**Small tracked rover chassis for schools**

**Who and why**
- A regional education authority equips coding classes with small floor robots. Pupils aged 11 and up add their own controller and cell.
- Bids are compared on price. A sample is tested against each line below, and deliveries must match it.

**Product**
- A bare, palm-sized chassis with two powered tracks, steered by running them at different speeds.
- Supplied assembled, without controller, driver, cell or switch.

**Targets**
- 2,000 a year.
- At most 130 mm long, 115 mm wide and 55 mm high, without the controller. At most 150 g.
- Carries 0.2 kg of boards and cell.
- At least 0.25 m/s with that load on a level floor. At most 0.45 m/s running free, so that a pupil can catch it on a table.
- Turns on the spot, fully loaded, on a rubber mat.
- Clears a 3 mm cable or floor joint.
- A teacher can change a wheel or track by hand, without tools.

**Must fit**
- Arduino Uno controller, M3 screws. Holes from the board's corner: (13.97, 2.54), (15.24, 50.8), (66.04, 7.62), (66.04, 35.56) mm.
- Flat lithium cell, 28 × 5 mm in section and 50 mm long, under the controller.
- The school's motor driver: 3 V, up to 2 A a channel, current-limited. One connection that can't be plugged in reversed.
- Small sensors at the front, on M3 screws, adjustable sideways.

**Environment**
- Dry classrooms, 10 to 35 °C, dust and carpet fluff, frequent handling.

**Cost and maker**
- Works cost at most €25, including tooling spread over three years.
- The maker is a small plastics and light-metal shop. Its mould tools open in one straight line, without sliding cores. Assembly is by hand, with hand tools.

**Design reasoning**

**What the tracks must do**

The bare chassis may weigh 150 g; I work with 135 g. With 0.2 kg on board the weight is 0.335 × 9.81 = 3.3 N. Level driving asks little. Turning on the spot is the hard case, because the tracks scrub sideways.

I take 85 mm of track on the floor, 87 mm between track centres and a friction coefficient of 1 on rubber. With the weight spread evenly, the scrubbing moment is 3.3 × 85 / 4 = 70 N·mm, so each track must push 70 / 87 = 0.8 N. At a sprocket pitch radius of 16.5 mm that is 13 mN·m. Nothing presses the track down between the wheels, though. With all the weight on them the figures double, to 140 N·mm and 27 mN·m. I rate each sprocket at 26 mN·m; losses in the track come out of the motor's reserve up to stall.

**Two motors between two tracks**

A 130-size brushed motor runs on 3 V, turns 12,300 rpm free and stalls at 3.5 mN·m. It weighs about 17 g. A 280-size motor weighs about 42 g, and two of them would take the chassis to 185 g.

With tabs and shaft the motor is 37 mm long. Two end to end across the chassis need 74 mm, and the tracks leave 70.5 mm. Set across but one behind the other they fit, but then the two gear trains have different lengths and need different parts. I lay them side by side along the deck, flat against flat, with axes 15.2 mm apart. Each drives its train through a right-angle mesh, and both trains use the same gears.

**Three reductions**

An 8-tooth pinion drives a 38-tooth crown gear, followed by two 12:42 spur stages: 4.75 × 3.5 × 3.5 = 58.2. The sprocket turns at 211 rpm and lays down 104 mm a turn, so free speed is 0.37 m/s. With one spur stage fewer it would be 1.28 m/s, far over the limit.

At 75% efficiency the sprocket stalls at 3.5 × 58.2 × 0.75 = 153 mN·m. At 26 mN·m the motor keeps 83% of its speed, or 0.30 m/s.

The last mesh carries the most. At stall the tooth force is 153 / 10.5 = 14.6 N on a 2.4 mm face. With module 0.5 and a form factor of about 0.28, the pinion tooth sees 14.6 / (2.4 × 0.5 × 0.28) = 43 MPa. Acetal yields at about 60 MPa, so a single stall doesn't strip it; fatigue from repeated jams is to be tested.

**Keeping the motors off the floor**

The motors are 20.1 mm across and hang under the deck. The idlers are smaller than the sprockets and their axle sits 2.8 mm higher in the frame, so the deck slopes 5.2° down to the front. Parallel to the deck, the motor cans would sit 2.8 mm above the floor, which misses the target. I tilt them 2.2° about the crown shaft, until their free ends lie just under the deck. That gives 4.0 mm. The gear case has 4.1 mm and the side plates 4.2 mm.

**Tracks that tension themselves**

The tracks are bought elastomer strips, 16.5 mm wide. A 30-link and a 10-link strip hook together round the wheels. The slack loop is 40 × 6.3 = 252 mm and the wheels stretch it to 259.5 mm, or 3%. I estimate 3 N in each run, to be tested. A sliding axle with a tensioner would add pieces and an adjustment that a class would get wrong.

Idlers as large as the sprockets would cut the slope to 1.9°, but would stretch the same strips by about 9%. So the idlers run at 11 mm radius against 16 mm.

**A frame from flat sheet**

A moulded tub would be the largest tool in the product and would need side cores for its axle holes. Five plates laser-cut from 3 mm polycarbonate need no tool, which serves the cost aim.

The deck has two hooks a side. Each side plate passes over them and slides back 8 mm; the track's pull then holds it there. A cross plate clicks in from below and stops it sliding forward. The latch tongue is 1.5 mm thick and 9 mm long and bends 0.6 mm, a strain of 3 × 1.5 × 0.6 / (2 × 9²) = 1.7%. Polycarbonate takes about 4% in a snap fit; acrylic would be close to cracking.

Nylon standoffs 12.7 mm tall carry the controller. An arched support plate leaves a gap of 30 × 6 mm for the cell. Two slots at the deck's front edge take the sensor screws.

**Gear case without sliding cores**

Three ABS mouldings stack across the rover: a centre wall with the inner bearings, and a side case on each side. Every hole runs across, or opens through a wall or at a joint, so plain two-part moulds do. Floor and roof are open where the large gears come close, which keeps the case 23 mm high.

Each side case has an ear under a rear standoff and a stop against the deck's rear edge. The stops take the tracks' pull, and the screws only hold the gearbox up.

All wheels, axle caps and gears are moulded, and each serves both sides. Seven moulds make fourteen pieces; the case needs three more. Cutting the gears one by one would add labour to every rover, which works against the price aim.

**Shafts and wheels**

The crown and compound gears run greased on two fixed 3 mm stainless shafts. Each output shaft is drawn hexagon steel, 2.6 mm across flats and zinc plated, and runs in two brass eyelets. A brass hub with a grub screw locks the output gear to it.

If a track jams and the motor stalls, it pulls with 153 / 16.5 = 9.3 N, 20.7 mm outside the outer eyelet. The bending stress is 9.3 × 20.7 / 1.83 = 105 MPa; this steel, drawn, yields above 350 MPa.

The sprocket slides onto the hexagon and three small ribs grip it. The idlers run on a 3 mm axle behind caps with the same ribs. I estimate about 30 N to push a wheel on or pull it off.

**Leads and plug**

Four 1.2 mm leads run from the motor tabs along the right side case, pinched in two combs. They end in one keyed four-pole plug. It lies under the deck's right rear corner, faces the rear and is shut in by the deck. A 100 nF capacitor across each motor quiets the brushes.

**Assembly and service**

1. Build the gear trains outward from the centre case, grease them and close each side with three screws.
2. Clip in the motors and lay the plug in its cradle.
3. Fit the support plate and front standoffs to the deck. Hang the gearbox under the rear standoffs, then press the leads into their combs.
4. Slide on the side plates and click in the cross plate.
5. Fit axle, idlers, caps and sprockets, then hook the tracks together. Start the board screws last.

Wheels and tracks come off from outside. The gearbox comes out once the tracks are off, the leads are lifted from their combs and two screws are undone.

**Check against the brief**

- Length, width, height: met, at 117, 104 and 49.4 mm against 130, 115 and 55. The height includes the board screws standing loose in their standoffs.
- Mass: met, 135 g of 150.
- Payload and turning on a mat: met by calculation, 27 mN·m needed against about 145 at the driver's 2 A. The friction on the mat, the spread of the weight and the losses in the track are to be tested.
- Speed: met by calculation, 0.30 m/s at rated torque (at least 0.25) and 0.37 m/s free (at most 0.45).
- Clearance: met, 4.0 mm at the motors over a 3 mm cable.
- Controller: met, on four standoffs. Three board screws are supplied, so one standoff only supports.
- Cell, sensors, keyed connection: met. The cell (28 × 5 × 50 mm) has 30 × 6 × 72 mm, an M3 screw shifts 15 mm in each slot, and cut corners key the plug.
- Driver: met only with its current limit working, since a stalled motor draws 2.1 A.
- Wheel and track change by hand: to be tested.
- Temperature, fluff and handling: to be tested.
- 2,000 a year: the tooling is chosen for it, with at most 4,000 shots a year from a mould. The assembly hours are to be worked out.
- €25: not costed. Before release, pieces, labour and ten moulds spread over 6,000 rovers must be added up. Untooled plates, shared mouldings and bought tracks and motors serve it.

Weak spots that stay open:

- 4 mm of clearance is little on thick carpet. The authority must say whether its rooms have any.
- The open gear case lets in fluff. It needs thin covers over its windows, which aren't in the model yet.
- The hexagon shafts run on their corners and will wear the eyelets. If an endurance run shows a short life, they need round journals.
- The ribs lose grip each time a wheel comes off. If they stand too few changes, spare caps and sprockets must be supplied.
- The controller sits on a 5.2° slope. I have to ask the buyer whether any sensor needs it level.

design.py (build123d, millimetres) builds the pieces and their assembly, and ends with product, the parts list, where each made piece names the folder of its shop programs. Its other words: bodies: what moves as one, the first standing still; joins: how the copies of a body hold; joints: a tree, each at 0 in the pose drawn; couples: gears, screws, belts and cables; rolls: how it runs on the floor; cables: drawn only; order: each copy with the way it comes from, and how far; show: about six seconds of the product at work; along: threaded on before the wire is fixed; carries: the load of its use; yearly: how many are made in a year; spec: the ratings, loads, sizes and flows of such a product; drives: what moves each axis; tools: tool points with their payload; tolerances: datums, sizes and fits that matter, by piece. Part 1 of 2:

FILE: design.py
"""Small tracked rover chassis: five laser-cut plates, a twin-motor gearbox and two elastomer tracks."""

from math import acos, asin, atan2, cos, degrees, hypot, pi, radians, sin, tan

from build123d import *


# Places on the chassis are given in the deck's frame: x to the rover's left, y to the rear from the front standoffs,
# z up from the deck's top face.

UP = (Align.CENTER, Align.CENTER, Align.MIN)
DOWN = (Align.CENTER, Align.CENTER, Align.MAX)
SIDES = (1, -1)  # left, right
DRAFT, ROUND_DRAFT, SHUT_OFF = 0.6, 1, 4  # degrees: on the flat and the round faces of mouldings, and where steel meets steel
LEAD_IN, BLEND = 0.3, 0.5
END_PLAY, SEAT_PLAY, PUSH_FIT = 0.15, 0.1, 0.04
# Sprockets and caps slide onto their shafts and grip by three ribs, which crush at about 30 N of push
RIBS, RIB_W, RIB_L, RIB_RAMP, RIB_FIT, HEX_PLAY = 3, 0.3, 2.6, 0.5, 0.1, 0.06
RIB_BAND = (-0.05, 0.02)  # on the circle of the three crests

# Axes
IDLER_Y, IDLER_Z = -14.5, -11.7
SPROCKET_Y = 71
TRACK_X = 43.5
SHAFT_D = 3  # axle and gear shafts; the hexagon output shafts over their corners
RUNNING_BORE = 3.2

# Frame plates
SHEET = 3
SLOT_PLAY = 0.3  # the sheet's thickness varies by up to 8%
DECK_FRONT, DECK_REAR = -13.2, 76
DECK_HALF = 26  # between the side plates
DECK_CORNER_R = 5
HOOK_TIPS = (-8, 22.5)
HOOK_LENGTH, HOOK_REACH, HOOK_CHAMFER = 17.5, 32.5, 2.8
HOOK_SLIDE = 8  # a side plate slides back this far under the hooks
UNO_HOLES = ((-24.13, 52.07), (24.13, 50.8), (-19.05, 0), (8.89, 0))  # Arduino Uno mounting holes
SCREW_HOLE = 3.2
SPARE_HOLES = ((-15.5, 71.5, 3.2), (-9.5, 1, 3.2), (18, 1, 3.6), (-10, 17.3, 3.6), (10, 17.3, 3.6))  # x, y, diameter
ACCESSORY_SLOT_X, ACCESSORY_SLOT_Y, ACCESSORY_SLOT = 12.2, -10.1, (18, 3.5)
NOSE_HOLE_Y, NOSE_HOLE_D = -10.7, 2.2
NOSE_R, NOSE_TOP, NOSE_BOTTOM = 9.1, 117, 295  # round the axle; the angles at which the two arches leave it
SIDE_REAR, SIDE_TAIL = 46, 1  # the tail's straight end reaches this far above and below the deck
SIDE_TOP_END = (43, 3.8)
SIDE_BELLY_END = (41.5, -8.5)  # behind the tracks
LATCH_W, LATCH_SLIT = 1.5, 2.4
SUPPORT_Y = 27.3
SUPPORT_END, SUPPORT_CROWN = 5.5, 9
CELL_GAP = (30, 6)  # takes a flat lithium cell
SUPPORT_TAB_X, SUPPORT_TAB_W = 20, 5
BARB, BARB_LENGTH = 0.6, 2
CROSS_Y = -5.4
CROSS_END, CROSS_CROWN = -16.6, -12.4
CROSS_TAB_W, CROSS_TAB_H = 10, 1.5
CROSS_EAR_TOP, CROSS_EAR_BOTTOM = -6.5, -15

# Standoffs and their screws
STANDOFF_AF, STANDOFF_L = 6.35, 12.7
STANDOFF_TURNS = (2, 32, 20, 2)
M3, M3_PITCH = 3, 0.5
BOARD_SCREW_PROUD, BOARD_SCREW_TURN = 5.6, 35  # started in their standoffs, until a board is fitted
BOARD_SCREW_L, DECK_SCREW_L, GEARBOX_SCREW_L = 8, 10, 12  # the tips stay apart in a standoff
WASHER_D, WASHER_T = 7, 0.5  # captive on the gearbox screws

# Wheels
DRUM_W, RIM_WALL = 12, 1.3
WEB = 1.6
RIDGE_W, RIDGE_H = 2.8, 2
SPROCKET_R, IDLER_R = 16, 11  # to the track's inner face
RIDGE_BITE = 0.1  # the ridges press this far into the taut track
SPROCKET_TEETH, TOOTH_H = 16, 2
TOOTH_ROOT, TOOTH_TIP = (2.4, 2.4), (0.7, 1.6)  # along the track, across it
SPROCKET_HUB_D, SPROCKET_HUB_OUT, HUB_BLEND = 6, 8.2, 0.8
SPROCKET_WEB_AT = 2  # outward from the teeth
SPROCKET_HUB_IN = 13
WEB_HOLES, WEB_HOLE_R, WEB_HOLE_D, WEB_COLLAR_D, WEB_COLLAR_H = 4, 8, 2.6, 5, 0.5
IDLER_HUB_D = 6.8
IDLER_HUB_OUT, IDLER_SEAT_IN = 2.8, 4
AXLE_L = 100  # its ends lie inside the caps
CAP_SLEEVE_D, CAP_SLEEVE_L = 7.5, 2.6
CAP_D, CAP_T = 9, 1.8
CAP_BOSS_D, CAP_BOSS_H = 5.2, 1.2
CAP_DIMPLE_D, CAP_DIMPLE = 3, 0.8

# Track
LINKS, TRACK_W = 40, 16.5
# The slack loop is 252 long and the wheels stretch it by 3%, to about 3 N in each run. Play and scatter leave 2%,
# so the return run stays taut until the track slips on the floor.
FREE_PITCH = 6.3
LINK_L, LINK_T, HINGE_T = 5.7, 1.1, 0.8
NOTCH_W, NOTCH_DEPTH = 0.7, 2.6
BAR_W, BAR_L, BAR_H, BAR_TAPER = 2.3, 12.6, 1.2, 6
BAR_AT = 1.6  # from the link's middle
WINDOW_L, WINDOW_W, WINDOW_AT = 3, 3, -1.1
LUG_L, LUG_W, LUG_H, LUG_AT, LUG_TAPER = 5, 2, 1.8, 3.3, 10
HOLLOW_FROM, HOLLOW_TO, HOLLOW_EDGE, HOLLOW_RISE = 2.2, 7.7, -2.3, 2.5
PIT, PIT_AT, RECESS = 1.1, 7.3, 0.4
MARK_D, MARK_AT, MARK_DEPTH = 1.8, 4.9, 0.1  # ejector marks on every other bar
SPLICES = (3, 13)  # the links at which a 10-link and a 30-link strip hook together
NECK_W, HEAD_L, HEAD_BRIDGE = 6, 3, 0.8  # a strip's T-shaped end
SEAM_W, SEAM_BOW = 0.25, 0.8
FIRST_LINK = 5.2  # along the pitch line, from where the track leaves the floor at the sprocket

# Gearing
MODULE, PRESSURE_ANGLE, BACKLASH = 0.5, 20, 0.1
MOTOR_TEETH, CROWN_TEETH, PINION_TEETH, WHEEL_TEETH = 8, 38, 12, 42
MOTOR_SHIFT, MOTOR_TIP_R, MOTOR_ROOT_R = 0.45, 2.65, 1.65
SPUR_SHIFT = 0.3
TIP_CLEARANCE = 0.1
GEAR_BORE, CROWN_BORE = 3.15, 3.1
CROWN_INNER_R, CROWN_OUTER_R, CROWN_DISC = 9.1, 10.5, 1.8
CROWN_L, CROWN_THRUST = 6.5, 0.03  # the mesh presses a crown gear onto its boss, which sets its depth
COMPOUND_X, COMPOUND_FACE, COMPOUND_L = 6.6, 2.2, 7.6
OUTPUT_X, OUTPUT_FACE = 11.2, 2.4
POCKET_D, POCKET_DEPTH, POCKET_NOTCH = 13, 2.4, 3.6
MOTOR_PINION_L, MOTOR_PINION_AT = 4.5, 2
PINION_BORE_BAND = (-0.04, 0.025)
HUB_AF, HUB_L, HUB_BORE = 9, 5, 3.1
GRUB_D, GRUB_PITCH, GRUB_L, GRUB_KEY = 2.5, 0.45, 3, 1.3
SLEEVE_D, SLEEVE_L = 4.8, 6.3  # on crown and output gears: it spaces them and keeps them square on their shafts
EYELET_D, EYELET_BORE, EYELET_L, EYELET_RIM_D, EYELET_RIM_T = 3.8, 3.1, 3.7, 5.2, 0.3
HEX_AF, OUTPUT_SPAN, OUTPUT_SHAFT_L = 2.6, 100, 49.5
GEAR_SHAFT_L = 38.6

# Motor, size 130
MOTOR_D, MOTOR_FLATS, MOTOR_L, MOTOR_CAP = 20.1, 15.1, 25, 5
MOTOR_BOSS_D, MOTOR_BOSS_H = 6.1, 1.6
MOTOR_SHAFT_D, MOTOR_SHAFT_L = 2, 9
MOTOR_TAB_AT, MOTOR_TAB = 6.6, (0.4, 2, 3)
MOTOR_X = 7.6
MOTOR_RPM, MOTOR_STALL = 12300, 0.0035
MOTOR_RISE = 2.2  # degrees about the crown shaft: the motors' free ends lie just under the deck, 4 mm above the floor
LEAD_D, LEAD_BEND = 1.2, 5.5  # AWG 24, for the stall current
LEAD_AHEAD, LEAD_BESIDE = 1.5, 4.5  # the left motor's leads pass ahead of the right one's capacitor, and beside its clip arm
PLUG_W, PLUG_L, PLUG_PITCH, PLUG_WALL = 6.6, 14, 2.5, 0.55  # in line, four poles in a square

# Gear case: its x runs to the rear from the crown shaft, its y up, its z outward from the middle
CASE_HALF, CASE_WALL = 11.5, 1.4
CENTRE_WALL, CEILING = 2, 9.7
GEAR_ROOM_Z, MOTOR_ROOM_Z = 20.5, 16.7  # outer faces
STEP_FROM, STEP_TO = -7.6, -4.6
POCKET_FRONT, MOTOR_FACE, ROOF_REAR, CASE_REAR = -23, -13.5, -5.5, 30.8
RAMP_FROM = -3  # ahead of here the underside runs level with the floor
SHOULDER_REAR, SHOULDER_ANGLE = -14.4, 25
POCKET_OPEN = 3.8  # each side of a motor's crest
CASE_SCREW_X, CASE_SCREW_Y, CASE_SCREW_L = -10.5, 8.6, 16
CASE_SCREW_D, CASE_SCREW_PILOT, CASE_SCREW_HOLE = 2.2, 1.8, 2.7  # the holes at their mouths
POST_X, POST_D, POST_SEAM = 37, 4.6, 11
HORN_R, HORN_ROOT, HORN_ANGLE = 2.5, 4.5, 20
POST_PIN_D, POST_PIN_L = 2, 2.5
SHAFT_BOSS_D, SHAFT_SEAT = 5.3, 3.05
THRUST_RIB = (6.5, 1.2)
EYELET_BOSS_D, CENTRE_EYELET_Z, SIDE_BOSS_H = 6.8, 4.3, 1
CENTRE_FLANGE, SIDE_FLANGE = 2.5, 15
CLIP_W, CLIP_HOOK, CLIP_NOSE = 7, 1.2, 2.2
EAR_T, EAR_BASE, EAR_R, EAR_SLOT = 2.5, 15, 4, 3.4
EAR_NOTCH, EAR_CHEEK = 3.2, 30
STOP_H, STOP_TOP, STOP_FOOT = 2, 1.5, 4
FRONT_COMB_X, REAR_COMB_X, REAR_COMB_Y = -20, 0, 1.5
COMB_RIB, LEADS = (3, 1.2, 2), 4
COMB_PINCH = 0.2  # taken up by a lead's insulation
PLUG_FROM = 21.5
CRADLE_WALL, CRADLE_GAP, CRADLE_LIPS = 1.3, 2.8, (0.8, 0.5)  # the gap clears the eyelet's boss; the lips clear the leads and the mouth
CRADLE_HOOK_X, CRADLE_HOOK_L, CRADLE_HOOK_H = 32, 3.2, 2.7

# What follows from the sizes above
SPUR_CENTRES = MODULE * (PINION_TEETH + WHEEL_TEETH) / 2
SPUR_RATIO, CROWN_RATIO = WHEEL_TEETH / PINION_TEETH, CROWN_TEETH / MOTOR_TEETH
RATIO = CROWN_RATIO * SPUR_RATIO**2
SHAFTS = (0, SPUR_CENTRES, 2 * SPUR_CENTRES)  # crown, compound and output gear
CROWN_Y = SPROCKET_Y - SHAFTS[2]
SPROCKET_Z = -SHEET - CASE_HALF
CROWN_X = MOTOR_X - MOTOR_TIP_R - TIP_CLEARANCE - CROWN_DISC
HUB_X = OUTPUT_X + OUTPUT_FACE
SIDE_INNER = GEAR_ROOM_Z - CASE_WALL
EYELET_SEAT = EYELET_D - PUSH_FIT
EARS = {1 if x > 0 else -1: (y - CROWN_Y, abs(x)) for x, y in UNO_HOLES[:2]}  # by side, each under its own rear standoff: x, z
RAISED = Rot(0, 0, -MOTOR_RISE)  # the motors' frame in the case's
MOTOR_AXIS = Vector(0, 1, 0).rotate(Axis.X, -MOTOR_RISE)  # in the deck's frame
PLUG_SEAT = CASE_HALF - SEAT_PLAY - PLUG_W
PLUG_Y, PLUG_Z = PLUG_SEAT + PLUG_W / 2, GEAR_ROOM_Z + PLUG_W / 2
COMB_PITCH = COMB_RIB[1] + LEAD_D - COMB_PINCH
POST_Y = CASE_HALF - HORN_R
CASE_SCREWS = (  # x, y, the z of the head and of the seam
    *((at.X, at.Y, MOTOR_ROOM_Z, MOTOR_X) for at in ((RAISED * Pos(CASE_SCREW_X, up * CASE_SCREW_Y)).position for up in SIDES)),
    (POST_X, -POST_Y, GEAR_ROOM_Z, POST_SEAM))
CAP_X = TRACK_X + IDLER_HUB_OUT + END_PLAY
WHEELBASE = hypot(SPROCKET_Y - IDLER_Y, SPROCKET_Z - IDLER_Z)
TAPER = asin((SPROCKET_R - IDLER_R) / WHEELBASE)
RUN = WHEELBASE * cos(TAPER)  # each straight run of the track
SLOPE = degrees(TAPER + atan2(IDLER_Z - SPROCKET_Z, SPROCKET_Y - IDLER_Y))  # of the deck, down toward the front
WRAP = pi + 2 * TAPER
# The stretched pitch is that at which the links close the loop and the sprocket's teeth meet the windows; PITCH_R lies in the middle of the band.
PITCH = (2 * RUN - (2 * pi - WRAP) * (SPROCKET_R - IDLER_R)) / (LINKS - SPROCKET_TEETH)
PITCH_R = PITCH * SPROCKET_TEETH / (2 * pi)
SPROCKET_HEIGHT = SPROCKET_R + LINK_T + BAR_H
SPROCKET_TURN = degrees(FIRST_LINK / PITCH_R - WINDOW_AT / (SPROCKET_R + LINK_T / 2)) - 90 - SLOPE

CHASSIS = Pos(0, RUN / 2, SPROCKET_HEIGHT) * Rot(SLOPE, 0, 0) * Pos(0, -SPROCKET_Y, -SPROCKET_Z)


def point(x, y, z):
    """A place in the deck's frame, as it lies in the product."""
    return list((CHASSIS * Pos(x, y, z)).position)


def way(x, y, z):
    """A direction in the deck's frame, as it lies in the product."""
    return list((Rot(SLOPE, 0, 0) * Pos(x, y, z)).position)


def across(side, x, y, z, turn=0):
    """Places a piece with its own z pointing outward on that side, turned about the rover's x axis."""
    return CHASSIS * Plane((side * x, y, z), x_dir=(0, 1, 0), z_dir=(side, 0, 0)).location * Rot(0, 0, side * turn)


def on_shaft(side, x, shaft, turn=0):
    return across(side, x, CROWN_Y + SHAFTS[shaft], SPROCKET_Z, turn)


def on_motor(side, along=0, turn=0):
    """Places a piece on a motor's axis, from the motor's face toward the crown gear."""
    axis = Plane((side * MOTOR_X, MOTOR_FACE + along, 0), x_dir=(0, 0, 1), z_dir=(0, 1, 0)).location
    return CHASSIS * Pos(0, CROWN_Y, SPROCKET_Z) * Rot(-MOTOR_RISE, 0, 0) * axis * Rot(0, 0, turn)


def upright(y):
    """Places a plate that stands across the deck, with its middle at y."""
    return CHASSIS * Plane.XZ.offset(-y - SHEET / 2).location


def polar(radius, angle):
    return radius * cos(angle), radius * sin(angle)


def mirrored(points):
    """Completes the half of an outline at +x."""
    return [*points, *((-x, y) for x, y in reversed(points))]


def bore_through(d, length, lead_in=LEAD_IN):
    """Half the section of a bore up z, with a lead-in at both ends."""
    r = d / 2
    return [(0, 0), (r + lead_in, 0), (r, lead_in), (r, length - lead_in), (r + lead_in, length), (0, length)]


def peg(d, z_from, z_to, mode=Mode.ADD):
    """A drafted round boss or cored hole at the current locations; it narrows toward z_to."""
    length = abs(z_to - z_from)
    radii = (d / 2, d / 2 - length * tan(radians(ROUND_DRAFT)))
    with Locations((0, 0, min(z_from, z_to))):
        Cone(*(radii if z_to > z_from else radii[::-1]), length, align=UP, mode=mode)


# Frame


def make_deck():
    side_out = DECK_HALF + SHEET
    toe_in = side_out + SLOT_PLAY
    edge = [(DECK_HALF, DECK_FRONT)]
    for tip in HOOK_TIPS:
        throat, heel = tip + HOOK_SLIDE, tip + HOOK_LENGTH
        edge += [(DECK_HALF, throat), (toe_in, throat), (toe_in, tip), (HOOK_REACH - HOOK_CHAMFER, tip)]
        edge += [(HOOK_REACH, tip + HOOK_CHAMFER), (HOOK_REACH, heel - (HOOK_REACH - side_out)), (side_out, heel)]
        edge += [(DECK_HALF, heel)] if tip == HOOK_TIPS[0] else [(side_out, DECK_REAR)]
    with BuildPart() as deck:
        with BuildSketch() as plan:
            Polygon(*mirrored(edge), align=None)
            fillet(plan.vertices().group_by(Axis.Y)[-1], DECK_CORNER_R)
            with Locations(*UNO_HOLES):
                Circle(SCREW_HOLE / 2, mode=Mode.SUBTRACT)
            for x, y, d in SPARE_HOLES:
                with Locations((x, y)):
                    Circle(d / 2, mode=Mode.SUBTRACT)
            with Locations((0, NOSE_HOLE_Y)):
                Circle(NOSE_HOLE_D / 2, mode=Mode.SUBTRACT)
            with Locations(*((side * ACCESSORY_SLOT_X, ACCESSORY_SLOT_Y) for side in SIDES)):
                SlotOverall(*ACCESSORY_SLOT, mode=Mode.SUBTRACT)
            with Locations((0, CROSS_Y)):
                Rectangle(CROSS_TAB_W + SLOT_PLAY, SHEET + SLOT_PLAY, mode=Mode.SUBTRACT)
            # The support plate's legs spread while their barbs pass; a pull on its arch hooks them tighter.
            spread = BARB + SLOT_PLAY / 2
            with Locations(*((side * (SUPPORT_TAB_X + spread / 2), SUPPORT_Y) for side in SIDES)):
                Rectangle(SUPPORT_TAB_W + spread + SLOT_PLAY, SHEET + SLOT_PLAY, mode=Mode.SUBTRACT)
        extrude(amount=SHEET)
    return deck.part


def make_side_plate():
    slot = SHEET + SLOT_PLAY
    on_nose = lambda angle: Vector(IDLER_Y, IDLER_Z) + Vector(*polar(NOSE_R, radians(angle)))
    with BuildPart() as plate:
        with BuildSketch():
            with BuildLine():
                nose = ThreePointArc(on_nose(NOSE_TOP), on_nose(180), on_nose(NOSE_BOTTOM))
                top = TangentArc(nose @ 0, SIDE_TOP_END, tangent=-(nose % 0))
                belly = TangentArc(nose @ 1, SIDE_BELLY_END, tangent=nose % 1)
                tail = Line((SIDE_REAR, SIDE_TAIL), (SIDE_REAR, -SHEET - SIDE_TAIL))
                TangentArc(top @ 1, tail @ 0, tangent=top % 1)
                TangentArc(belly @ 1, tail @ 1, tangent=belly % 1)
            make_face()
            with Locations((IDLER_Y, IDLER_Z)):
                Circle(RUNNING_BORE / 2, mode=Mode.SUBTRACT)
            with Locations(*((tip + HOOK_SLIDE, -SHEET / 2) for tip in HOOK_TIPS)):
                Rectangle(HOOK_LENGTH + SLOT_PLAY, slot, align=(Align.MIN, Align.CENTER), mode=Mode.SUBTRACT)
            # The cross plate's ear clicks into this notch and locks the side plate under the hooks
            front, rear, low = CROSS_Y - slot / 2, CROSS_Y + slot / 2, IDLER_Z - NOSE_R
            seat, catch = CROSS_EAR_TOP + SLOT_PLAY / 2, CROSS_EAR_BOTTOM - SLOT_PLAY
            barb = rear - SLOT_PLAY / 2 - BARB
            Polygon((front, low), (rear, low), (rear, catch - BARB_LENGTH), (barb, catch), (rear, catch), (rear, seat), (front, seat),
                    align=None, mode=Mode.SUBTRACT)
            with Locations((rear + LATCH_W + LATCH_SLIT / 2, (seat + low) / 2)):
                SlotOverall(seat - low, LATCH_SLIT, rotation=90, mode=Mode.SUBTRACT)
        extrude(amount=SHEET)
    return plate.part


def make_support_plate():
    inner, outer = SUPPORT_TAB_X - SUPPORT_TAB_W / 2, SUPPORT_TAB_X + SUPPORT_TAB_W / 2
    catch = -SHEET - SLOT_PLAY
    half = DECK_HALF - SLOT_PLAY / 2
    leg = [(half, SUPPORT_END), (half, 0), (outer, 0), (outer, catch - BARB_LENGTH), (inner + BARB, catch - BARB_LENGTH)]
    leg += [(inner - BARB - SLOT_PLAY / 2, catch), (inner, catch), (inner, 0)]
    leg += [(CELL_GAP[0] / 2, 0), (CELL_GAP[0] / 2, CELL_GAP[1])]
    with BuildPart() as plate:
        with BuildSketch():
            with BuildLine():
                Polyline(*mirrored(leg))
                ThreePointArc((-half, SUPPORT_END), (0, SUPPORT_CROWN), (half, SUPPORT_END))
            make_face()
        extrude(amount=SHEET)
    return plate.part


def make_cross_plate():
    half, ear_out = DECK_HALF - SLOT_PLAY / 2, DECK_HALF + SHEET
    end = [(half, CROSS_END), (half, CROSS_EAR_BOTTOM), (ear_out, CROSS_EAR_BOTTOM), (ear_out, CROSS_EAR_TOP), (half, CROSS_EAR_TOP)]
    end += [(half, -SHEET), (CROSS_TAB_W / 2, -SHEET), (CROSS_TAB_W / 2, CROSS_TAB_H - SHEET)]
    with BuildPart() as plate:
        with BuildSketch():
            with BuildLine():
                Polyline(*mirrored(end))
                ThreePointArc((-half, CROSS_END), (0, CROSS_CROWN), (half, CROSS_END))
            make_face()
        extrude(amount=SHEET)
    return plate.part


# Running gear


def wheel_blank(radius, hub_d, hub_in, hub_out, web_at=0):
    """Hub, web, drum and the ridge that the track lies on."""
    lean = tan(radians(ROUND_DRAFT))
    drum, hub = radius - RIDGE_H, hub_d / 2

    def half(sign, hub_length):
        web = WEB / 2 + sign * web_at
        hub_end, rim_inside = hub - lean * (hub_length - web), drum - RIM_WALL + lean * (DRUM_W / 2 - web)
        outline = [(0, hub_length), (hub_end, hub_length), (hub, web), (drum - RIM_WALL, web), (rim_inside, DRUM_W / 2)]
        outline += [(drum - lean * DRUM_W / 2, DRUM_W / 2), (drum, RIDGE_W / 2), (radius + RIDGE_BITE, RIDGE_W / 2)]
        return [(r, sign * z) for r, z in outline]

    with BuildPart(mode=Mode.PRIVATE) as wheel:
        with BuildSketch(Plane.XZ) as section:
            Polygon(*half(-1, hub_in), *reversed(half(1, hub_out)), align=None)
            inside_corners = section.vertices().filter_by(lambda v: abs(v.Y) < DRUM_W / 2 - BLEND and any(abs(v.X - r) < 0.01 for r in (hub, drum - RIM_WALL, drum)))
            fillet(inside_corners, BLEND)
        revolve(axis=Axis.Z)
    return wheel.part


def grip_ribs(shaft_r, bore_r, floor):
    """Ribs at the end of a blind bore up z, each with a ramp toward the mouth. Their crests are hollow, and lie on one circle that a pin gauges."""
    crest, root, start = shaft_r - RIB_FIT, bore_r + SEAT_PLAY, floor - RIB_L
    with BuildPart(mode=Mode.PRIVATE) as rib:
        with BuildSketch(Plane.XZ):
            Polygon((crest, floor), (crest, start), (bore_r, start - RIB_RAMP), (root, start - RIB_RAMP), (root, floor), align=None)
        extrude(amount=RIB_W / 2, both=True)
    with PolarLocations(0, RIBS, start_angle=30):
        add(rib.part)
    Cylinder(shaft_r - RIB_FIT / 2, floor, align=UP, mode=Mode.SUBTRACT)


def make_sprocket():
    sunk = 0.2
    with BuildPart() as sprocket:
        add(wheel_blank(SPROCKET_R, SPROCKET_HUB_D, SPROCKET_HUB_IN, SPROCKET_HUB_OUT, SPROCKET_WEB_AT))
        fillet(sprocket.edges().filter_by(GeomType.CIRCLE).sort_by(Axis.Z)[-1], HUB_BLEND)
        chamfer(sprocket.edges().filter_by(GeomType.CIRCLE).sort_by(Axis.Z)[0], LEAD_IN)
        with BuildPart(mode=Mode.PRIVATE) as tooth:
            for radius, size in ((SPROCKET_R - sunk, TOOTH_ROOT), (SPROCKET_R + TOOTH_H, TOOTH_TIP)):
                with BuildSketch(Plane.YZ.offset(radius)):
                    Rectangle(*size)
            loft(ruled=True)
        with PolarLocations(0, SPROCKET_TEETH):
            add(tooth.part)
        with Locations((0, 0, SPROCKET_WEB_AT)), PolarLocations(WEB_HOLE_R, WEB_HOLES, start_angle=360 / SPROCKET_TEETH):
            Cylinder(WEB_COLLAR_D / 2, WEB / 2 + WEB_COLLAR_H, align=UP)
            Cylinder(WEB_HOLE_D / 2, DRUM_W, mode=Mode.SUBTRACT)
        # The 3 mm hexagon shaft slides in, drives it by its corners and stops on the bore's floor.
        floor, bore = OUTPUT_SPAN / 2 - TRACK_X, (HEX_AF + HEX_PLAY) / 2
        with BuildSketch() as seat:
            RegularPolygon(bore, 6, major_radius=False)
        extrude(amount=floor, mode=Mode.SUBTRACT)
        add(seat.sketch)
        with BuildSketch(Plane.XY.offset(-SPROCKET_HUB_IN)):
            RegularPolygon(bore + SPROCKET_HUB_IN * tan(radians(DRAFT)), 6, major_radius=False)
        loft(ruled=True, mode=Mode.SUBTRACT)
        with Locations((0, 0, -SPROCKET_HUB_IN)):
            Cone(RUNNING_BORE / 2 + LEAD_IN, RUNNING_BORE / 2 - LEAD_IN, 2 * LEAD_IN, align=UP, mode=Mode.SUBTRACT)
        grip_ribs(HEX_AF / 2, bore, floor)
    return sprocket.part


def make_idler():
    hub_in = TRACK_X - DECK_HALF - SHEET - END_PLAY
    with BuildPart() as idler:
        add(wheel_blank(IDLER_R, IDLER_HUB_D, hub_in, IDLER_HUB_OUT))
        chamfer(idler.edges().filter_by(GeomType.CIRCLE).filter_by(lambda e: e.radius < IDLER_HUB_D / 2 - 0.01), LEAD_IN)
        # The bore runs on the axle under the ridge, and widens along the long hub.
        seat = RUNNING_BORE / 2
        mouth = seat + (hub_in - IDLER_SEAT_IN) * tan(radians(ROUND_DRAFT))
        with BuildSketch(Plane.XZ):
            Polygon((0, -hub_in), (mouth + LEAD_IN, -hub_in), (mouth, LEAD_IN - hub_in), (seat, -IDLER_SEAT_IN), (seat, IDLER_HUB_OUT - LEAD_IN),
                    (seat + LEAD_IN, IDLER_HUB_OUT), (0, IDLER_HUB_OUT), align=None)
        revolve(axis=Axis.Z, mode=Mode.SUBTRACT)
    return idler.part


def make_axle_cap():
    top = CAP_SLEEVE_L + CAP_T + CAP_BOSS_H
    with BuildPart() as cap:
        with Locations((0, 0, CAP_SLEEVE_L)):
            Cylinder(CAP_D / 2, CAP_T, align=UP)
        peg(CAP_SLEEVE_D, CAP_SLEEVE_L, 0)
        peg(CAP_BOSS_D, CAP_SLEEVE_L + CAP_T, top)
        _, back, front, _ = cap.edges().filter_by(GeomType.CIRCLE).group_by(Axis.Z)
        fillet([back.sort_by(SortBy.RADIUS)[0], *front], BLEND)
        with Locations((0, 0, top)):
            Cylinder(CAP_DIMPLE_D / 2, CAP_DIMPLE, align=DOWN, mode=Mode.SUBTRACT)
        bore, floor = (SHAFT_D + SEAT_PLAY) / 2, AXLE_L / 2 - CAP_X
        Cylinder(bore, floor, align=UP, mode=Mode.SUBTRACT)
        Cone(bore + LEAD_IN, bore, LEAD_IN, align=UP, mode=Mode.SUBTRACT)
        grip_ribs(SHAFT_D / 2, bore, floor)
    return cap.part


def round_shaft(length):
    with BuildPart() as shaft:
        Cylinder(SHAFT_D / 2, length, align=UP)
        chamfer(shaft.edges().filter_by(GeomType.CIRCLE), LEAD_IN)
    return shaft.part


def make_axle():
    return round_shaft(AXLE_L)


def on_loop(s):
    """The frame on the track's inner face, s along the pitch line: y points outward, x along the track.
    The sprocket's centre is the origin, and the lower run lies along x."""
    idler_pitch_r = PITCH_R - SPROCKET_R + IDLER_R
    idler = Pos(-RUN, IDLER_R - SPROCKET_R)
    s %= LINKS * PITCH
    if s < WRAP * PITCH_R:
        return Rot(0, 0, degrees(s / PITCH_R) - 180) * Pos(0, SPROCKET_R)
    s -= WRAP * PITCH_R
    if s < RUN:
        return Rot(0, 0, degrees(WRAP) - 180) * Pos(-s, SPROCKET_R)
    s -= RUN
    if s < (2 * pi - WRAP) * idler_pitch_r:
        return idler * Rot(0, 0, degrees(WRAP + s / idler_pitch_r) - 180) * Pos(0, IDLER_R)
    s -= (2 * pi - WRAP) * idler_pitch_r
    return idler * Rot(0, 0, 180) * Pos(-s, IDLER_R)


def track_links():
    return [on_loop(FIRST_LINK + k * PITCH) for k in range(LINKS)]


def track_faces():
    """The corners of the band's inner and outer face, seen from the side, and the frame of each hinge."""
    links = track_links()
    corner = lambda link, u, w: (link * Pos(u, w)).position
    inner, outer, hinges = [], [], []
    for link, after in zip(links, links[1:] + links[:1]):
        start, end = corner(link, -LINK_L / 2, 0), corner(after, LINK_L / 2, 0)
        hinge = Plane((start + end) / 2, x_dir=start - end, z_dir=(0, 0, 1)).location
        inner += [corner(link, LINK_L / 2, 0), start]
        outer += [corner(link, LINK_L / 2, LINK_T), corner(link, -LINK_L / 2, LINK_T), corner(hinge, 0, HINGE_T)]
        hinges.append(hinge)
    return inner, outer, hinges


def make_track():
    """Bought as flat strips. Each strip's neck passes under the end bar of the next, and its T-shaped head hooks behind that bar."""
    links = track_links()
    plain = [link for k, link in enumerate(links) if k not in SPLICES]
    splices = [links[k] for k in SPLICES]
    inner, outer, hinges = track_faces()
    sunk = 0.1
    outward = Plane.XZ.reverse()  # a link's outer face: x along the track, y across it
    with BuildPart(mode=Mode.PRIVATE) as bar:
        with BuildSketch(outward.offset(LINK_T - sunk)):
            Rectangle(BAR_W, BAR_L)
        extrude(amount=BAR_H + sunk, taper=BAR_TAPER)
    with BuildPart(mode=Mode.PRIVATE) as lugs:
        with BuildSketch(outward.offset(sunk)):
            with Locations((0, LUG_AT), (0, -LUG_AT)):
                Rectangle(LUG_L, LUG_W)
        extrude(amount=-LUG_H - sunk, taper=LUG_TAPER)
    with BuildPart(mode=Mode.PRIVATE) as recesses:
        with BuildSketch(outward.offset(LINK_T - RECESS)):
            with BuildLine():
                rim = Polyline((HOLLOW_EDGE, HOLLOW_FROM), (HOLLOW_EDGE, HOLLOW_TO), (HOLLOW_EDGE + HOLLOW_RISE, HOLLOW_TO))
                TangentArc(rim @ 1, rim @ 0, tangent=(0, -1))
            make_face()
            with Locations((BAR_AT, PIT_AT)):
                Rectangle(PIT, PIT)
            mirror(about=Plane.XZ)
        extrude(amount=2 * RECESS)
    with BuildPart(mode=Mode.PRIVATE) as splice:
        head_end = BAR_AT - BAR_W / 2 + sunk
        with BuildSketch(outward.offset(LINK_T - sunk)):
            with Locations((head_end, 0)):
                Rectangle(HEAD_L, BAR_L, align=(Align.MAX, Align.CENTER))
            with Locations((BAR_AT, 0)):
                Rectangle(BAR_W, BAR_L)
            with Locations((WINDOW_AT + WINDOW_L / 2 - HEAD_BRIDGE, 0)):
                Rectangle(WINDOW_L, WINDOW_W, align=(Align.MAX, Align.CENTER), mode=Mode.SUBTRACT)
        extrude(amount=BAR_H + sunk)
        with BuildSketch(outward.offset(LINK_T + sunk)):  # the seam between head and end bar
            with BuildLine() as seam:
                ThreePointArc((0, -TRACK_W / 2), (SEAM_BOW, 0), (0, TRACK_W / 2))
            trace(seam.line, SEAM_W)
        extrude(amount=BAR_H, mode=Mode.SUBTRACT)
    with BuildPart() as track:
        with BuildSketch():
            Polygon(*outer, align=None)
            Polygon(*inner, align=None, mode=Mode.SUBTRACT)
        extrude(amount=TRACK_W / 2, both=True)
        with Locations(*plain):
            add(recesses.part, mode=Mode.SUBTRACT)
        for notched, depth in ((hinges, NOTCH_DEPTH), ([hinges[k - 1] for k in SPLICES], (TRACK_W - NECK_W) / 2)):
            with Locations(*notched), Locations((0, 0, TRACK_W / 2), (0, 0, -TRACK_W / 2)):
                Box(NOTCH_W, 3 * LINK_T, 2 * depth, mode=Mode.SUBTRACT)
        with Locations(*links):
            add(lugs.part)
            with Locations((WINDOW_AT, LINK_T)):
                Box(WINDOW_L, 4 * LINK_T, WINDOW_W, mode=Mode.SUBTRACT)
        with Locations(*(link * Pos(BAR_AT, 0) for link in plain)):
            add(bar.part)
        with Locations(*splices):
            add(splice.part)
        with Locations(*links[::2], *splices), Locations(*((BAR_AT, LINK_T + BAR_H, side * MARK_AT) for side in SIDES)):
            Cylinder(MARK_D / 2, 2 * MARK_DEPTH, rotation=(90, 0, 0), mode=Mode.SUBTRACT)
    return track.part


# Gears


def half_tooth(teeth, shift, radius):
    """Half the angle that an involute tooth fills at this radius."""
    alpha = radians(PRESSURE_ANGLE)
    pitch_r = MODULE * teeth / 2
    here = acos(min(pitch_r * cos(alpha) / radius, 1))
    thickness = MODULE * (pi / 2 + 2 * shift * tan(alpha)) - BACKLASH / 2
    return thickness / (2 * pitch_r) + tan(alpha) - alpha - tan(here) + here


def spur_outline(teeth, shift, gap_on_x=False, tip=None, root=None):
    pitch_r = MODULE * teeth / 2
    tip = tip or pitch_r + MODULE * (1 + shift)
    root = root or pitch_r - MODULE * (1.25 - shift)
    base = pitch_r * cos(radians(PRESSURE_ANGLE))
    flank = lambda r, hand: polar(r, hand * half_tooth(teeth, shift, r))
    with BuildSketch(mode=Mode.PRIVATE) as tooth:
        with BuildLine():
            Polyline(*(flank(r, hand) for r, hand in ((base, 1), (root - 0.1, 1), (root - 0.1, -1), (base, -1))))
            for hand in SIDES:
                ThreePointArc(flank(base, hand), flank((base + tip) / 2, hand), flank(tip, hand))
            Line(flank(tip, -1), flank(tip, 1))
        make_face()
    with BuildSketch(mode=Mode.PRIVATE) as outline:
        Circle(root)
        with PolarLocations(0, teeth, start_angle=180 / teeth if gap_on_x else 0):
            add(tooth.sketch)
    return outline.sketch


def crown_tooth_section(radius):
    """At each radius a crown tooth is the rack tooth that rolls on the motor's pinion there."""
    rolling_r = radius / CROWN_RATIO
    lean = tan(acos(MODULE * MOTOR_TEETH / 2 * cos(radians(PRESSURE_ANGLE)) / rolling_r))
    half = pi * radius / CROWN_TEETH - rolling_r * half_tooth(MOTOR_TEETH, MOTOR_SHIFT, rolling_r) - BACKLASH / 2
    root, tip = MOTOR_TIP_R + TIP_CLEARANCE, MOTOR_ROOT_R + TIP_CLEARANCE  # from the motor's axis
    return mirrored([(half + lean * (r - rolling_r), CROWN_DISC + root - r) for r in (root, tip)])


def make_motor_pinion():
    with BuildPart() as pinion:
        extrude(spur_outline(MOTOR_TEETH, MOTOR_SHIFT, tip=MOTOR_TIP_R, root=MOTOR_ROOT_R), MOTOR_PINION_L)
        with BuildSketch(Plane.XZ):
            Polygon(*bore_through(MOTOR_SHAFT_D - PUSH_FIT, MOTOR_PINION_L, 0.2), align=None)
        revolve(axis=Axis.Z, mode=Mode.SUBTRACT)
    return pinion.part


def make_crown_gear():
    with BuildPart() as gear:
        Cylinder(CROWN_OUTER_R + 0.1, CROWN_DISC, align=UP)
        with BuildPart(mode=Mode.PRIVATE) as tooth:
            for radius in (CROWN_INNER_R, CROWN_OUTER_R):
                with BuildSketch(Plane.YZ.offset(radius)):
                    Polygon(*crown_tooth_section(radius), align=None)
            loft(ruled=True)
        with PolarLocations(0, CROWN_TEETH, start_angle=180 / CROWN_TEETH):
            add(tooth.part)
        extrude(spur_outline(PINION_TEETH, SPUR_SHIFT), CROWN_L)
        peg(SLEEVE_D, CROWN_L, CROWN_L + SLEEVE_L)
        with BuildSketch(Plane.XZ):
            Polygon(*bore_through(CROWN_BORE, CROWN_L + SLEEVE_L, 0.2), align=None)
        revolve(axis=Axis.Z, mode=Mode.SUBTRACT)
        with Locations((0, 0, CROWN_L)):  # the bore has draft in the sleeve
            Cone(CROWN_BORE / 2, CROWN_BORE / 2 + SLEEVE_L * tan(radians(DRAFT)), SLEEVE_L, align=UP, mode=Mode.SUBTRACT)
    return gear.part


def make_compound_gear():
    with BuildPart() as gear:
        extrude(spur_outline(WHEEL_TEETH, -SPUR_SHIFT, gap_on_x=True), COMPOUND_FACE)
        extrude(spur_outline(PINION_TEETH, SPUR_SHIFT), COMPOUND_L)
        with BuildSketch(Plane.XZ):
            Polygon(*bore_through(GEAR_BORE, COMPOUND_L), align=None)
        revolve(axis=Axis.Z, mode=Mode.SUBTRACT)
    return gear.part


def make_output_gear():
    with BuildPart() as gear:
        extrude(spur_outline(WHEEL_TEETH, -SPUR_SHIFT, gap_on_x=True), OUTPUT_FACE)
        peg(SLEEVE_D, 0, -SLEEVE_L)
        with BuildSketch(Plane.XZ):
            Polygon(*((r, z - SLEEVE_L) for r, z in bore_through(HUB_BORE, SLEEVE_L + OUTPUT_FACE, 0.2)), align=None)
        revolve(axis=Axis.Z, mode=Mode.SUBTRACT)
        # The hexagon pocket takes the hub; its notch clears the grub screw.
        with BuildSketch(Plane.XY.offset(OUTPUT_FACE)):
            Circle(POCKET_D / 2)
            RegularPolygon((HUB_AF + SEAT_PLAY) / 2, 6, major_radius=False, mode=Mode.SUBTRACT)
            Rectangle(POCKET_NOTCH, POCKET_D, align=(Align.CENTER, Align.MIN), mode=Mode.SUBTRACT)
        extrude(amount=POCKET_DEPTH)
    return gear.part


def make_gear_hub():
    with BuildPart() as hub:
        with BuildSketch():
            RegularPolygon(HUB_AF / 2, 6, major_radius=False)
        extrude(amount=HUB_L)
        with BuildSketch(Plane.XZ):
            Polygon(*bore_through(HUB_BORE, HUB_L), align=None)
        revolve(axis=Axis.Z, mode=Mode.SUBTRACT)
        with Locations((0, 0, HUB_L / 2)):
            Cylinder(GRUB_D / 2, HUB_AF, align=UP, rotation=(-90, 0, 0), mode=Mode.SUBTRACT)
    return hub.part


def make_output_shaft():
    end_r, clear_r = HEX_AF / 2 - LEAD_IN, SHAFT_D / 2 + 0.1
    with BuildPart() as shaft:
        with BuildSketch():
            RegularPolygon(HEX_AF / 2, 6, major_radius=False)
        extrude(amount=OUTPUT_SHAFT_L)
        with BuildSketch(Plane.XZ):  # both ends are chamfered
            Polygon((0, 0), (end_r, 0), (clear_r, clear_r - end_r), (clear_r, OUTPUT_SHAFT_L - (clear_r - end_r)), (end_r, OUTPUT_SHAFT_L),
                    (0, OUTPUT_SHAFT_L), align=None)
        revolve(axis=Axis.Z, mode=Mode.INTERSECT)
    return shaft.part


def make_gear_shaft():
    return round_shaft(GEAR_SHAFT_L)


# Gear case


def wall_outline(front):
    """A wall seen from the side: its front is square to the motors, and two horns at the rear carry the posts past the output gear."""
    ahead = front - CASE_WALL
    with BuildSketch(mode=Mode.PRIVATE) as outline:
        with BuildLine():
            throat_x, throat_y = POST_X + HORN_R * sin(radians(HORN_ANGLE)), POST_Y - HORN_R * cos(radians(HORN_ANGLE))
            ramp = (RAMP_FROM - ahead) * tan(radians(SLOPE))
            Polyline((POST_X, CASE_HALF), (ahead, CASE_HALF), (ahead, ramp - CASE_HALF), (RAMP_FROM, -CASE_HALF), (POST_X, -CASE_HALF))
            ThreePointArc((POST_X, -CASE_HALF), (POST_X + HORN_R, -POST_Y), (throat_x, -throat_y))
            Polyline((throat_x, -throat_y), (CASE_REAR, -HORN_ROOT), (CASE_REAR, HORN_ROOT), (throat_x, throat_y))
            ThreePointArc((throat_x, throat_y), (POST_X + HORN_R, POST_Y), (POST_X, CASE_HALF))
        make_face()
        ahead_of(front, Mode.SUBTRACT)
    return outline.sketch


def ahead_of(x, mode):
    """All of a sketch that lies ahead of a place on the motors' axis."""
    with Locations(RAISED * Pos(x, 0)):
        Rectangle(4 * CASE_HALF, 4 * CASE_HALF, align=(Align.MAX, Align.CENTER), mode=mode)


def floor_flange():
    """The frame of the windows in the floor."""
    with BuildSketch(mode=Mode.PRIVATE) as outline:
        with Locations((POST_X, CASE_WALL - CASE_HALF)):
            Rectangle(POST_X - ROOF_REAR + 1, CASE_HALF, align=(Align.MAX, Align.MAX))
        add(wall_outline(MOTOR_FACE), mode=Mode.INTERSECT)
    return outline.sketch


def motor_room_outline():
    """The motors' bulkhead, with the two screw bosses, and roof and floor over the pinions."""
    bulkhead, outside = MOTOR_FACE + CASE_WALL, 2 * CASE_HALF
    boss_rear, boss_in = CASE_SCREW_X + POST_D / 2, CASE_SCREW_Y - POST_D / 2
    half = [(POCKET_FRONT, outside), (ROOF_REAR, outside), (ROOF_REAR, CEILING)]
    half += [(boss_rear, CEILING), (boss_rear, boss_in + 1), (boss_rear - 1, boss_in), (bulkhead, boss_in)]
    with BuildSketch(mode=Mode.PRIVATE) as outline:
        with Locations(RAISED):
            Polygon(*((x, -y) for x, y in half), *reversed(half), align=None)
        add(wall_outline(MOTOR_FACE), mode=Mode.INTERSECT)
    return outline.sketch


def shoulder(off_axis, inset):
    """How high a slanted wall of a motor's pocket lies, this far beside the motor's axis and inset from its outer skin."""
    return (CASE_HALF - inset - off_axis * sin(radians(SHOULDER_ANGLE))) / cos(radians(SHOULDER_ANGLE))


def motor_boss_seat():
    """Cuts the half hole in the bulkhead that centres a motor's boss."""
    with Locations(RAISED * Pos(MOTOR_FACE, 0, MOTOR_X)):
        Cylinder((MOTOR_BOSS_D + SEAT_PLAY) / 2, 4 * CASE_WALL, rotation=(0, 90, 0), mode=Mode.SUBTRACT)


def cored_seat(mouth, floor):
    """Cuts a drafted seat for a gear shaft, which it holds at its narrow end."""
    peg(SHAFT_SEAT + 2 * abs(mouth - floor) * tan(radians(ROUND_DRAFT)), mouth, floor, Mode.SUBTRACT)


def make_centre_case():
    with BuildPart() as case:
        # Two wedges reach forward between the motors, and face the side cases' shoulders.
        with BuildSketch():
            add(wall_outline(POCKET_FRONT))
            ahead_of(MOTOR_FACE + CASE_WALL / 2, Mode.INTERSECT)
        extrude(amount=MOTOR_X - POCKET_OPEN, taper=DRAFT)
        with BuildSketch(Plane(RAISED * Plane.YZ.location)):
            Polygon(*mirrored([(shoulder(MOTOR_X, CASE_WALL), 0), (shoulder(0, CASE_WALL), MOTOR_X)]), align=None)
        extrude(amount=2 * POCKET_FRONT, mode=Mode.SUBTRACT)
        for outline, height in ((wall_outline(MOTOR_FACE), CENTRE_WALL / 2), (motor_room_outline(), MOTOR_X), (floor_flange(), CENTRE_FLANGE)):
            with BuildSketch():
                add(outline)
            extrude(amount=height, taper=DRAFT)
        with Locations((POST_X, POST_Y), (POST_X, -POST_Y)):
            peg(POST_D, 0, POST_SEAM)
        with Locations(RAISED):  # this rib backs the crown gear toward its mesh, so that it can't tip away from the pinion
            Box(*THRUST_RIB, CROWN_X - CROWN_THRUST, align=(Align.MAX, Align.CENTER, Align.MIN))
        for x, top in zip(SHAFTS, (CROWN_X - CROWN_THRUST, COMPOUND_X - END_PLAY)):
            with Locations((x, 0)):
                peg(SHAFT_BOSS_D, 0, top)
                cored_seat(top, 0)
        with Locations((SHAFTS[2], 0)):
            peg(EYELET_BOSS_D, 0, CENTRE_EYELET_Z)
            Cylinder(EYELET_SEAT / 2, CENTRE_EYELET_Z, align=UP, mode=Mode.SUBTRACT)
        motor_boss_seat()
        for x, y, _, seam in CASE_SCREWS:  # the screws form their own thread
            with Locations((x, y)):
                peg(CASE_SCREW_PILOT, seam, 0, Mode.SUBTRACT)
        with Locations((POST_X, POST_Y)):
            peg(POST_PIN_D + END_PLAY, POST_SEAM, 0, Mode.SUBTRACT)
        mirror(about=Plane.XY)
    return case.part


def side_envelope(inset=0.0, reach=60):
    """All that lies inside a side case's outer skin, or inset from it: the stepped wall and the motor's shoulders."""
    low, high = MOTOR_ROOM_Z - inset, GEAR_ROOM_Z - inset
    shift = inset / 2
    with BuildPart(mode=Mode.PRIVATE) as envelope:
        with BuildSketch(Plane.XZ):
            Polygon((-reach, -reach), (reach, -reach), (reach, high), (STEP_TO + shift, high), (STEP_FROM + shift, low), (-reach, low), align=None)
        extrude(amount=reach, both=True)
        for side in SIDES:
            for z in (MOTOR_X + 1, GEAR_ROOM_Z):
                rear = SHOULDER_REAR + inset + (z - MOTOR_ROOM_Z) * tan(radians(SHUT_OFF))
                with BuildSketch(Plane.XY.offset(z)):
                    with Locations(RAISED * Pos(rear, side * shoulder(z - MOTOR_X, inset))):
                        Rectangle(reach, reach, align=(Align.MAX, Align.MIN if side > 0 else Align.MAX))
            loft(ruled=True, mode=Mode.SUBTRACT)
    return envelope.part


def inward(outline, depth):
    """Extrudes an outline from a side case's outer face toward the middle, with draft."""
    with BuildSketch(Plane((0, 0, GEAR_ROOM_Z), x_dir=(1, 0, 0), z_dir=(0, 0, -1))) as turned:
        add(outline.mirror(Plane.XZ))
    extrude(turned.sketch, depth, taper=DRAFT)


def side_case(side):
    """Either side case, with its z outward: they differ in the place of the ear, and the right one carries the wiring."""
    depth = GEAR_ROOM_Z - MOTOR_X
    clip_inner = MOTOR_ROOM_Z - CASE_WALL
    clip_catch = MOTOR_FACE - MOTOR_L - SEAT_PLAY
    ear_x, ear_z = EARS[side]
    with BuildPart() as case:
        # The stepped wall, and all that stands inward from it. The motor's pocket is open above and below.
        inward(wall_outline(POCKET_FRONT), GEAR_ROOM_Z - MOTOR_X - POCKET_OPEN)
        add(side_envelope(CASE_WALL), mode=Mode.SUBTRACT)
        inward(motor_room_outline(), depth)
        inward(floor_flange(), GEAR_ROOM_Z - SIDE_FLANGE)
        with Locations((POST_X, POST_Y), (POST_X, -POST_Y)):
            peg(POST_D, GEAR_ROOM_Z, POST_SEAM)
        add(side_envelope(), mode=Mode.INTERSECT)
        motor_boss_seat()
        # Blind seats trap the gear shafts; the eyelet's boss stands outward.
        for x, end in zip(SHAFTS, (CROWN_X + CROWN_L + SLEEVE_L + 2 * END_PLAY - CROWN_THRUST, COMPOUND_X + COMPOUND_L + END_PLAY)):
            with Locations((x, 0)):
                peg(SHAFT_BOSS_D, SIDE_INNER, end)
                cored_seat(end, GEAR_SHAFT_L / 2 + END_PLAY)
        with Locations((SHAFTS[2], 0)):
            peg(EYELET_BOSS_D, GEAR_ROOM_Z, GEAR_ROOM_Z + SIDE_BOSS_H)
            Cylinder(EYELET_SEAT / 2, GEAR_ROOM_Z + SIDE_BOSS_H, align=UP, mode=Mode.SUBTRACT)
        for x, y, head, seam in CASE_SCREWS:
            with Locations((x, y)):
                peg(CASE_SCREW_HOLE, head, seam, Mode.SUBTRACT)
        # The upper post is cored from outside and ends in a locating pin.
        with Locations((POST_X, POST_Y)):
            peg(POST_PIN_D, GEAR_ROOM_Z, POST_SEAM + CASE_WALL, Mode.SUBTRACT)
        with Locations((POST_X, POST_Y, POST_SEAM)):
            Cylinder(POST_PIN_D / 2, POST_PIN_L, align=DOWN)
        chamfer(case.edges().filter_by(GeomType.CIRCLE).filter_by(lambda e: abs(e.radius - POST_PIN_D / 2) < 0.01).sort_by(Axis.Z)[0], LEAD_IN)
        # The clip arm hooks over the motor's end cap.
        with BuildSketch(Plane(RAISED * Plane.XZ.location)):
            Polygon((POCKET_FRONT + 1, MOTOR_ROOM_Z), (clip_catch - CLIP_NOSE - 1, MOTOR_ROOM_Z), (clip_catch - CLIP_NOSE - 1, clip_inner + 0.4),
                    (clip_catch - 0.6, clip_inner - CLIP_HOOK), (clip_catch, clip_inner - CLIP_HOOK), (clip_catch, clip_inner),
                    (POCKET_FRONT + 1, clip_inner), align=None)
        extrude(amount=CLIP_W / 2, both=True)
        # The ear lies against the deck, with its slot under one rear hole of the Uno pattern.
        with BuildSketch(Plane.XZ.offset(-CASE_HALF)):
            with BuildLine():
                feet = (ear_x - EAR_BASE / 2, GEAR_ROOM_Z), (ear_x + EAR_BASE / 2, GEAR_ROOM_Z)
                cheeks = [(ear_x + hand * EAR_R * cos(radians(EAR_CHEEK)), ear_z + EAR_R * sin(radians(EAR_CHEEK))) for hand in (-1, 1)]
                Polyline(cheeks[0], *feet, cheeks[1])
                ThreePointArc(cheeks[0], (ear_x, ear_z + EAR_R), cheeks[1])
            make_face()
        extrude(amount=EAR_T)
        with BuildSketch(Plane.YZ):  # draft under the ear
            under, tip = CASE_HALF - EAR_T, ear_z + EAR_R + 1
            Polygon((under, GEAR_ROOM_Z), (under + (tip - GEAR_ROOM_Z) * tan(radians(DRAFT)), tip), (under, tip), align=None)
        extrude(amount=ear_x + EAR_BASE, both=True, mode=Mode.SUBTRACT)
        add(ear_slot(side), mode=Mode.SUBTRACT)
        # The stop bears on the deck's rear edge: the two stops square the gearbox and take the tracks' pull.
        with BuildSketch(mode=Mode.PRIVATE) as stop:
            with Locations((DECK_REAR - CROWN_Y, CASE_HALF)):
                Polygon((0, -1), (STOP_FOOT, -1), (STOP_FOOT, 0), (STOP_TOP, STOP_H), (0, STOP_H), align=None)
        inward(stop.sketch, CASE_WALL)
        if side < 0:  # two combs pinch the leads against the wall
            with Locations(RAISED * Pos(FRONT_COMB_X, 0, MOTOR_ROOM_Z), Pos(REAR_COMB_X, REAR_COMB_Y, GEAR_ROOM_Z)):
                with GridLocations(0, COMB_PITCH, 1, LEADS + 1):
                    Box(*COMB_RIB, align=UP)
            plug_cradle()
    return case.part

def plug_cradle():
    """Two shelves, each with a lip, and a hook hold the motors' plug against the wall; the deck shuts it in."""
    under, reach = PLUG_SEAT - CRADLE_WALL, PLUG_W + SEAT_PLAY + CRADLE_WALL
    ends = (PLUG_FROM - SEAT_PLAY, PLUG_FROM + PLUG_L + SEAT_PLAY)
    with BuildSketch(mode=Mode.PRIVATE) as back:
        with Locations((ends[1] + CRADLE_WALL, under)):
            Rectangle(PLUG_L / 2, POST_Y - under - POST_PIN_D, align=(Align.MAX, Align.MIN))
    inward(back.sketch, CASE_WALL)
    with BuildSketch(Plane.XY.offset(GEAR_ROOM_Z)) as shelves:
        for hand, end, lip in zip((-1, 1), ends, CRADLE_LIPS):
            inner, outer = SHAFTS[2] + hand * CRADLE_GAP, end + hand * CRADLE_WALL
            corners = [(inner, under), (outer, under), (outer, PLUG_SEAT + lip), (end, PLUG_SEAT + lip), (end, PLUG_SEAT), (inner, PLUG_SEAT)]
            Polygon(*corners[::hand], align=None)
    extrude(shelves.sketch, reach, taper=DRAFT)
    with BuildSketch(Plane.XY.offset(GEAR_ROOM_Z)) as hook:
        with Locations((CRADLE_HOOK_X, under)):
            Rectangle(CRADLE_HOOK_L, CRADLE_WALL + CRADLE_HOOK_H, align=(Align.CENTER, Align.MIN))
    extrude(hook.sketch, reach, taper=DRAFT)
    add(hook_window(), mode=Mode.SUBTRACT)


def hook_window():
    """The room behind the cradle's hook opens through the wall, so that it needs no side core."""
    start, end = SIDE_INNER - 1, GEAR_ROOM_Z + PLUG_W + SEAT_PLAY
    with BuildPart(mode=Mode.PRIVATE) as window:
        for z in (start, end):
            flare, sunk = (end - z) * tan(radians(SHUT_OFF)), SEAT_PLAY + (end - z) * tan(radians(DRAFT))
            with BuildSketch(Plane.XY.offset(z)):
                with Locations((CRADLE_HOOK_X, PLUG_SEAT - sunk)):
                    Rectangle(CRADLE_HOOK_L + 2 * flare, sunk + CRADLE_HOOK_H + flare, align=(Align.CENTER, Align.MIN))
        loft(ruled=True)
    return window.part


def ear_slot(side):
    """The ear's slot opens through a notch in the wall, so that it needs no side core."""
    start = SIDE_INNER - 1
    ear_x, ear_z = EARS[side]
    with BuildPart(mode=Mode.PRIVATE) as slot:
        with BuildSketch(Plane.XZ.offset(-CASE_HALF - EAR_NOTCH)):
            with BuildLine():
                flare = (ear_z - start) * tan(radians(SHUT_OFF))
                ends = [(ear_x + hand * EAR_SLOT / 2, ear_z) for hand in SIDES]
                Polyline(ends[0], (ends[0][0] + flare, start), (ends[1][0] - flare, start), ends[1])
                ThreePointArc(ends[0], (ear_x, ear_z + EAR_SLOT / 2), ends[1])
            make_face()
        extrude(amount=3 * EAR_NOTCH)
        with BuildSketch(Plane.YZ):
            tip, low, high = ear_z + EAR_R, CASE_HALF - EAR_T, CASE_HALF
            Polygon((high - EAR_NOTCH, start), (low + EAR_NOTCH, start), (high, tip), (low, tip), align=None)
        extrude(amount=POST_X, mode=Mode.INTERSECT)
    return slot.part


def make_left_case():
    return side_case(1)


def make_right_case():
    with BuildPart() as case:
        add(mirror(side_case(-1), about=Plane.XY, mode=Mode.PRIVATE))
    return case.part


# Bought parts


def make_motor():
    with BuildPart() as motor:
        for shrink, top, length in ((0, 0, MOTOR_L - MOTOR_CAP), (1, MOTOR_CAP - MOTOR_L, MOTOR_CAP)):  # can, end cap
            with BuildSketch(Plane.XY.offset(top)):
                Circle((MOTOR_D - shrink) / 2)
                Rectangle(MOTOR_D + 1, MOTOR_FLATS - shrink, mode=Mode.INTERSECT)
            extrude(amount=-length)
        fillet(motor.faces().sort_by(Axis.Z)[-1].edges(), 0.9)
        Cylinder(MOTOR_BOSS_D / 2, MOTOR_BOSS_H, align=UP)
        Cylinder(MOTOR_SHAFT_D / 2 + 0.02, 2 * MOTOR_BOSS_H + 2, mode=Mode.SUBTRACT)
        with Locations((0, 0, -MOTOR_L)):
            Cylinder(MOTOR_BOSS_D / 2, MOTOR_TAB[2] / 2, align=DOWN)
            with Locations((MOTOR_TAB_AT, 0), (-MOTOR_TAB_AT, 0)):
                Box(*MOTOR_TAB, align=DOWN)
    return motor.part


def make_motor_shaft():
    inside = MOTOR_BOSS_H + 0.9
    with BuildPart() as shaft:
        with Locations((0, 0, -inside)):
            Cylinder(MOTOR_SHAFT_D / 2, MOTOR_SHAFT_L + inside, align=UP)
        chamfer(shaft.edges().group_by(Axis.Z)[-1], 0.2)
    return shaft.part


def make_capacitor():
    """A ceramic disc whose two wires lie against the motor's tabs."""
    wire, disc_d, disc_t, leg = 0.5, 4, 2, 2.5
    reach = MOTOR_TAB_AT - MOTOR_TAB[0] / 2 - wire / 2
    with BuildPart() as capacitor:
        with BuildLine(Plane.XZ) as path:
            FilletPolyline((reach, leg), (reach, 0), (-reach, 0), (-reach, leg), radius=0.6)
        with BuildSketch(Plane(path.line @ 0, z_dir=path.line % 0)):
            Circle(wire / 2)
        sweep()
        Cylinder(disc_d / 2, disc_t)
        fillet(capacitor.edges().filter_by(GeomType.CIRCLE).filter_by(lambda e: e.radius > 1.5), 0.6)
    return capacitor.part


def make_plug():
    """The leads enter at z = 0; four pins stand in a shroud that is keyed by its cut corners."""
    pin, key, opening = 0.7, 0.8, PLUG_W - 2 * PLUG_WALL
    with BuildPart() as plug:
        Box(PLUG_W, PLUG_W, PLUG_L, align=UP)
        with BuildSketch(Plane.XY.offset(PLUG_L)) as mouth:
            Rectangle(opening, opening)
            chamfer(mouth.vertices().group_by(Axis.Y)[-1], key)
        extrude(amount=-PLUG_L / 2, mode=Mode.SUBTRACT)
        with Locations((0, 0, PLUG_L / 2)), GridLocations(PLUG_PITCH, PLUG_PITCH, 2, 2):
            Box(pin, pin, PLUG_L / 2 - 2, align=UP)
    return plug.part


def make_eyelet():
    with BuildPart() as eyelet:
        Cylinder(EYELET_D / 2, EYELET_L, align=UP)
        Cylinder(EYELET_RIM_D / 2, EYELET_RIM_T, align=DOWN)
        Cylinder(EYELET_BORE / 2, 2 * EYELET_L, mode=Mode.SUBTRACT)
    return eyelet.part


def make_standoff():
    with BuildPart() as standoff:
        with BuildSketch():
            RegularPolygon(STANDOFF_AF / 2, 6, major_radius=False)
        extrude(amount=STANDOFF_L)
        with BuildSketch(Plane.XZ):
            Polygon(*bore_through(M3, STANDOFF_L, 0.5), align=None)
        revolve(axis=Axis.Z, mode=Mode.SUBTRACT)
    return standoff.part


def cross_recess(top, size):
    """Cuts a cross recess into a screw's head."""
    for plane in (Plane.XZ, Plane.YZ):
        with BuildSketch(plane) as blade:
            Polygon(*mirrored([(size / 8, top - size / 2), (size / 2, top)]), align=None)
        extrude(blade.sketch, size / 9, both=True, mode=Mode.SUBTRACT)


def make_board_screw():
    """ISO 7046, countersunk with a cross recess."""
    head_r, rim, head_h = 2.75, 0.4, 1.65
    with BuildPart() as screw:
        with BuildSketch(Plane.XZ):
            Polygon((0, -BOARD_SCREW_L), (M3 / 2 - LEAD_IN, -BOARD_SCREW_L), (M3 / 2, LEAD_IN - BOARD_SCREW_L), (M3 / 2, -head_h),
                    (head_r, -rim), (head_r, 0), (0, 0), align=None)
        revolve(axis=Axis.Z)
        cross_recess(0, 3.2)
    return screw.part


def pan_screw(d, length, head_d, head_h, tip_d, tip_l):
    with BuildPart() as screw:
        with BuildSketch(Plane.XZ) as section:
            Polygon((0, -length), (tip_d / 2, -length), (d / 2, tip_l - length), (d / 2, 0), (head_d / 2, 0), (head_d / 2, head_h), (0, head_h), align=None)
            fillet(section.vertices().group_by(Axis.Y)[-1].sort_by(Axis.X)[-1], head_h / 2)
        revolve(axis=Axis.Z)
        cross_recess(head_h, d)
    return screw.part


def m3_pan_screw(length):
    """ISO 7045."""
    return pan_screw(M3, length, 5.6, 2.4, 2.3, 0.35)


def make_deck_screw():
    return m3_pan_screw(DECK_SCREW_L)
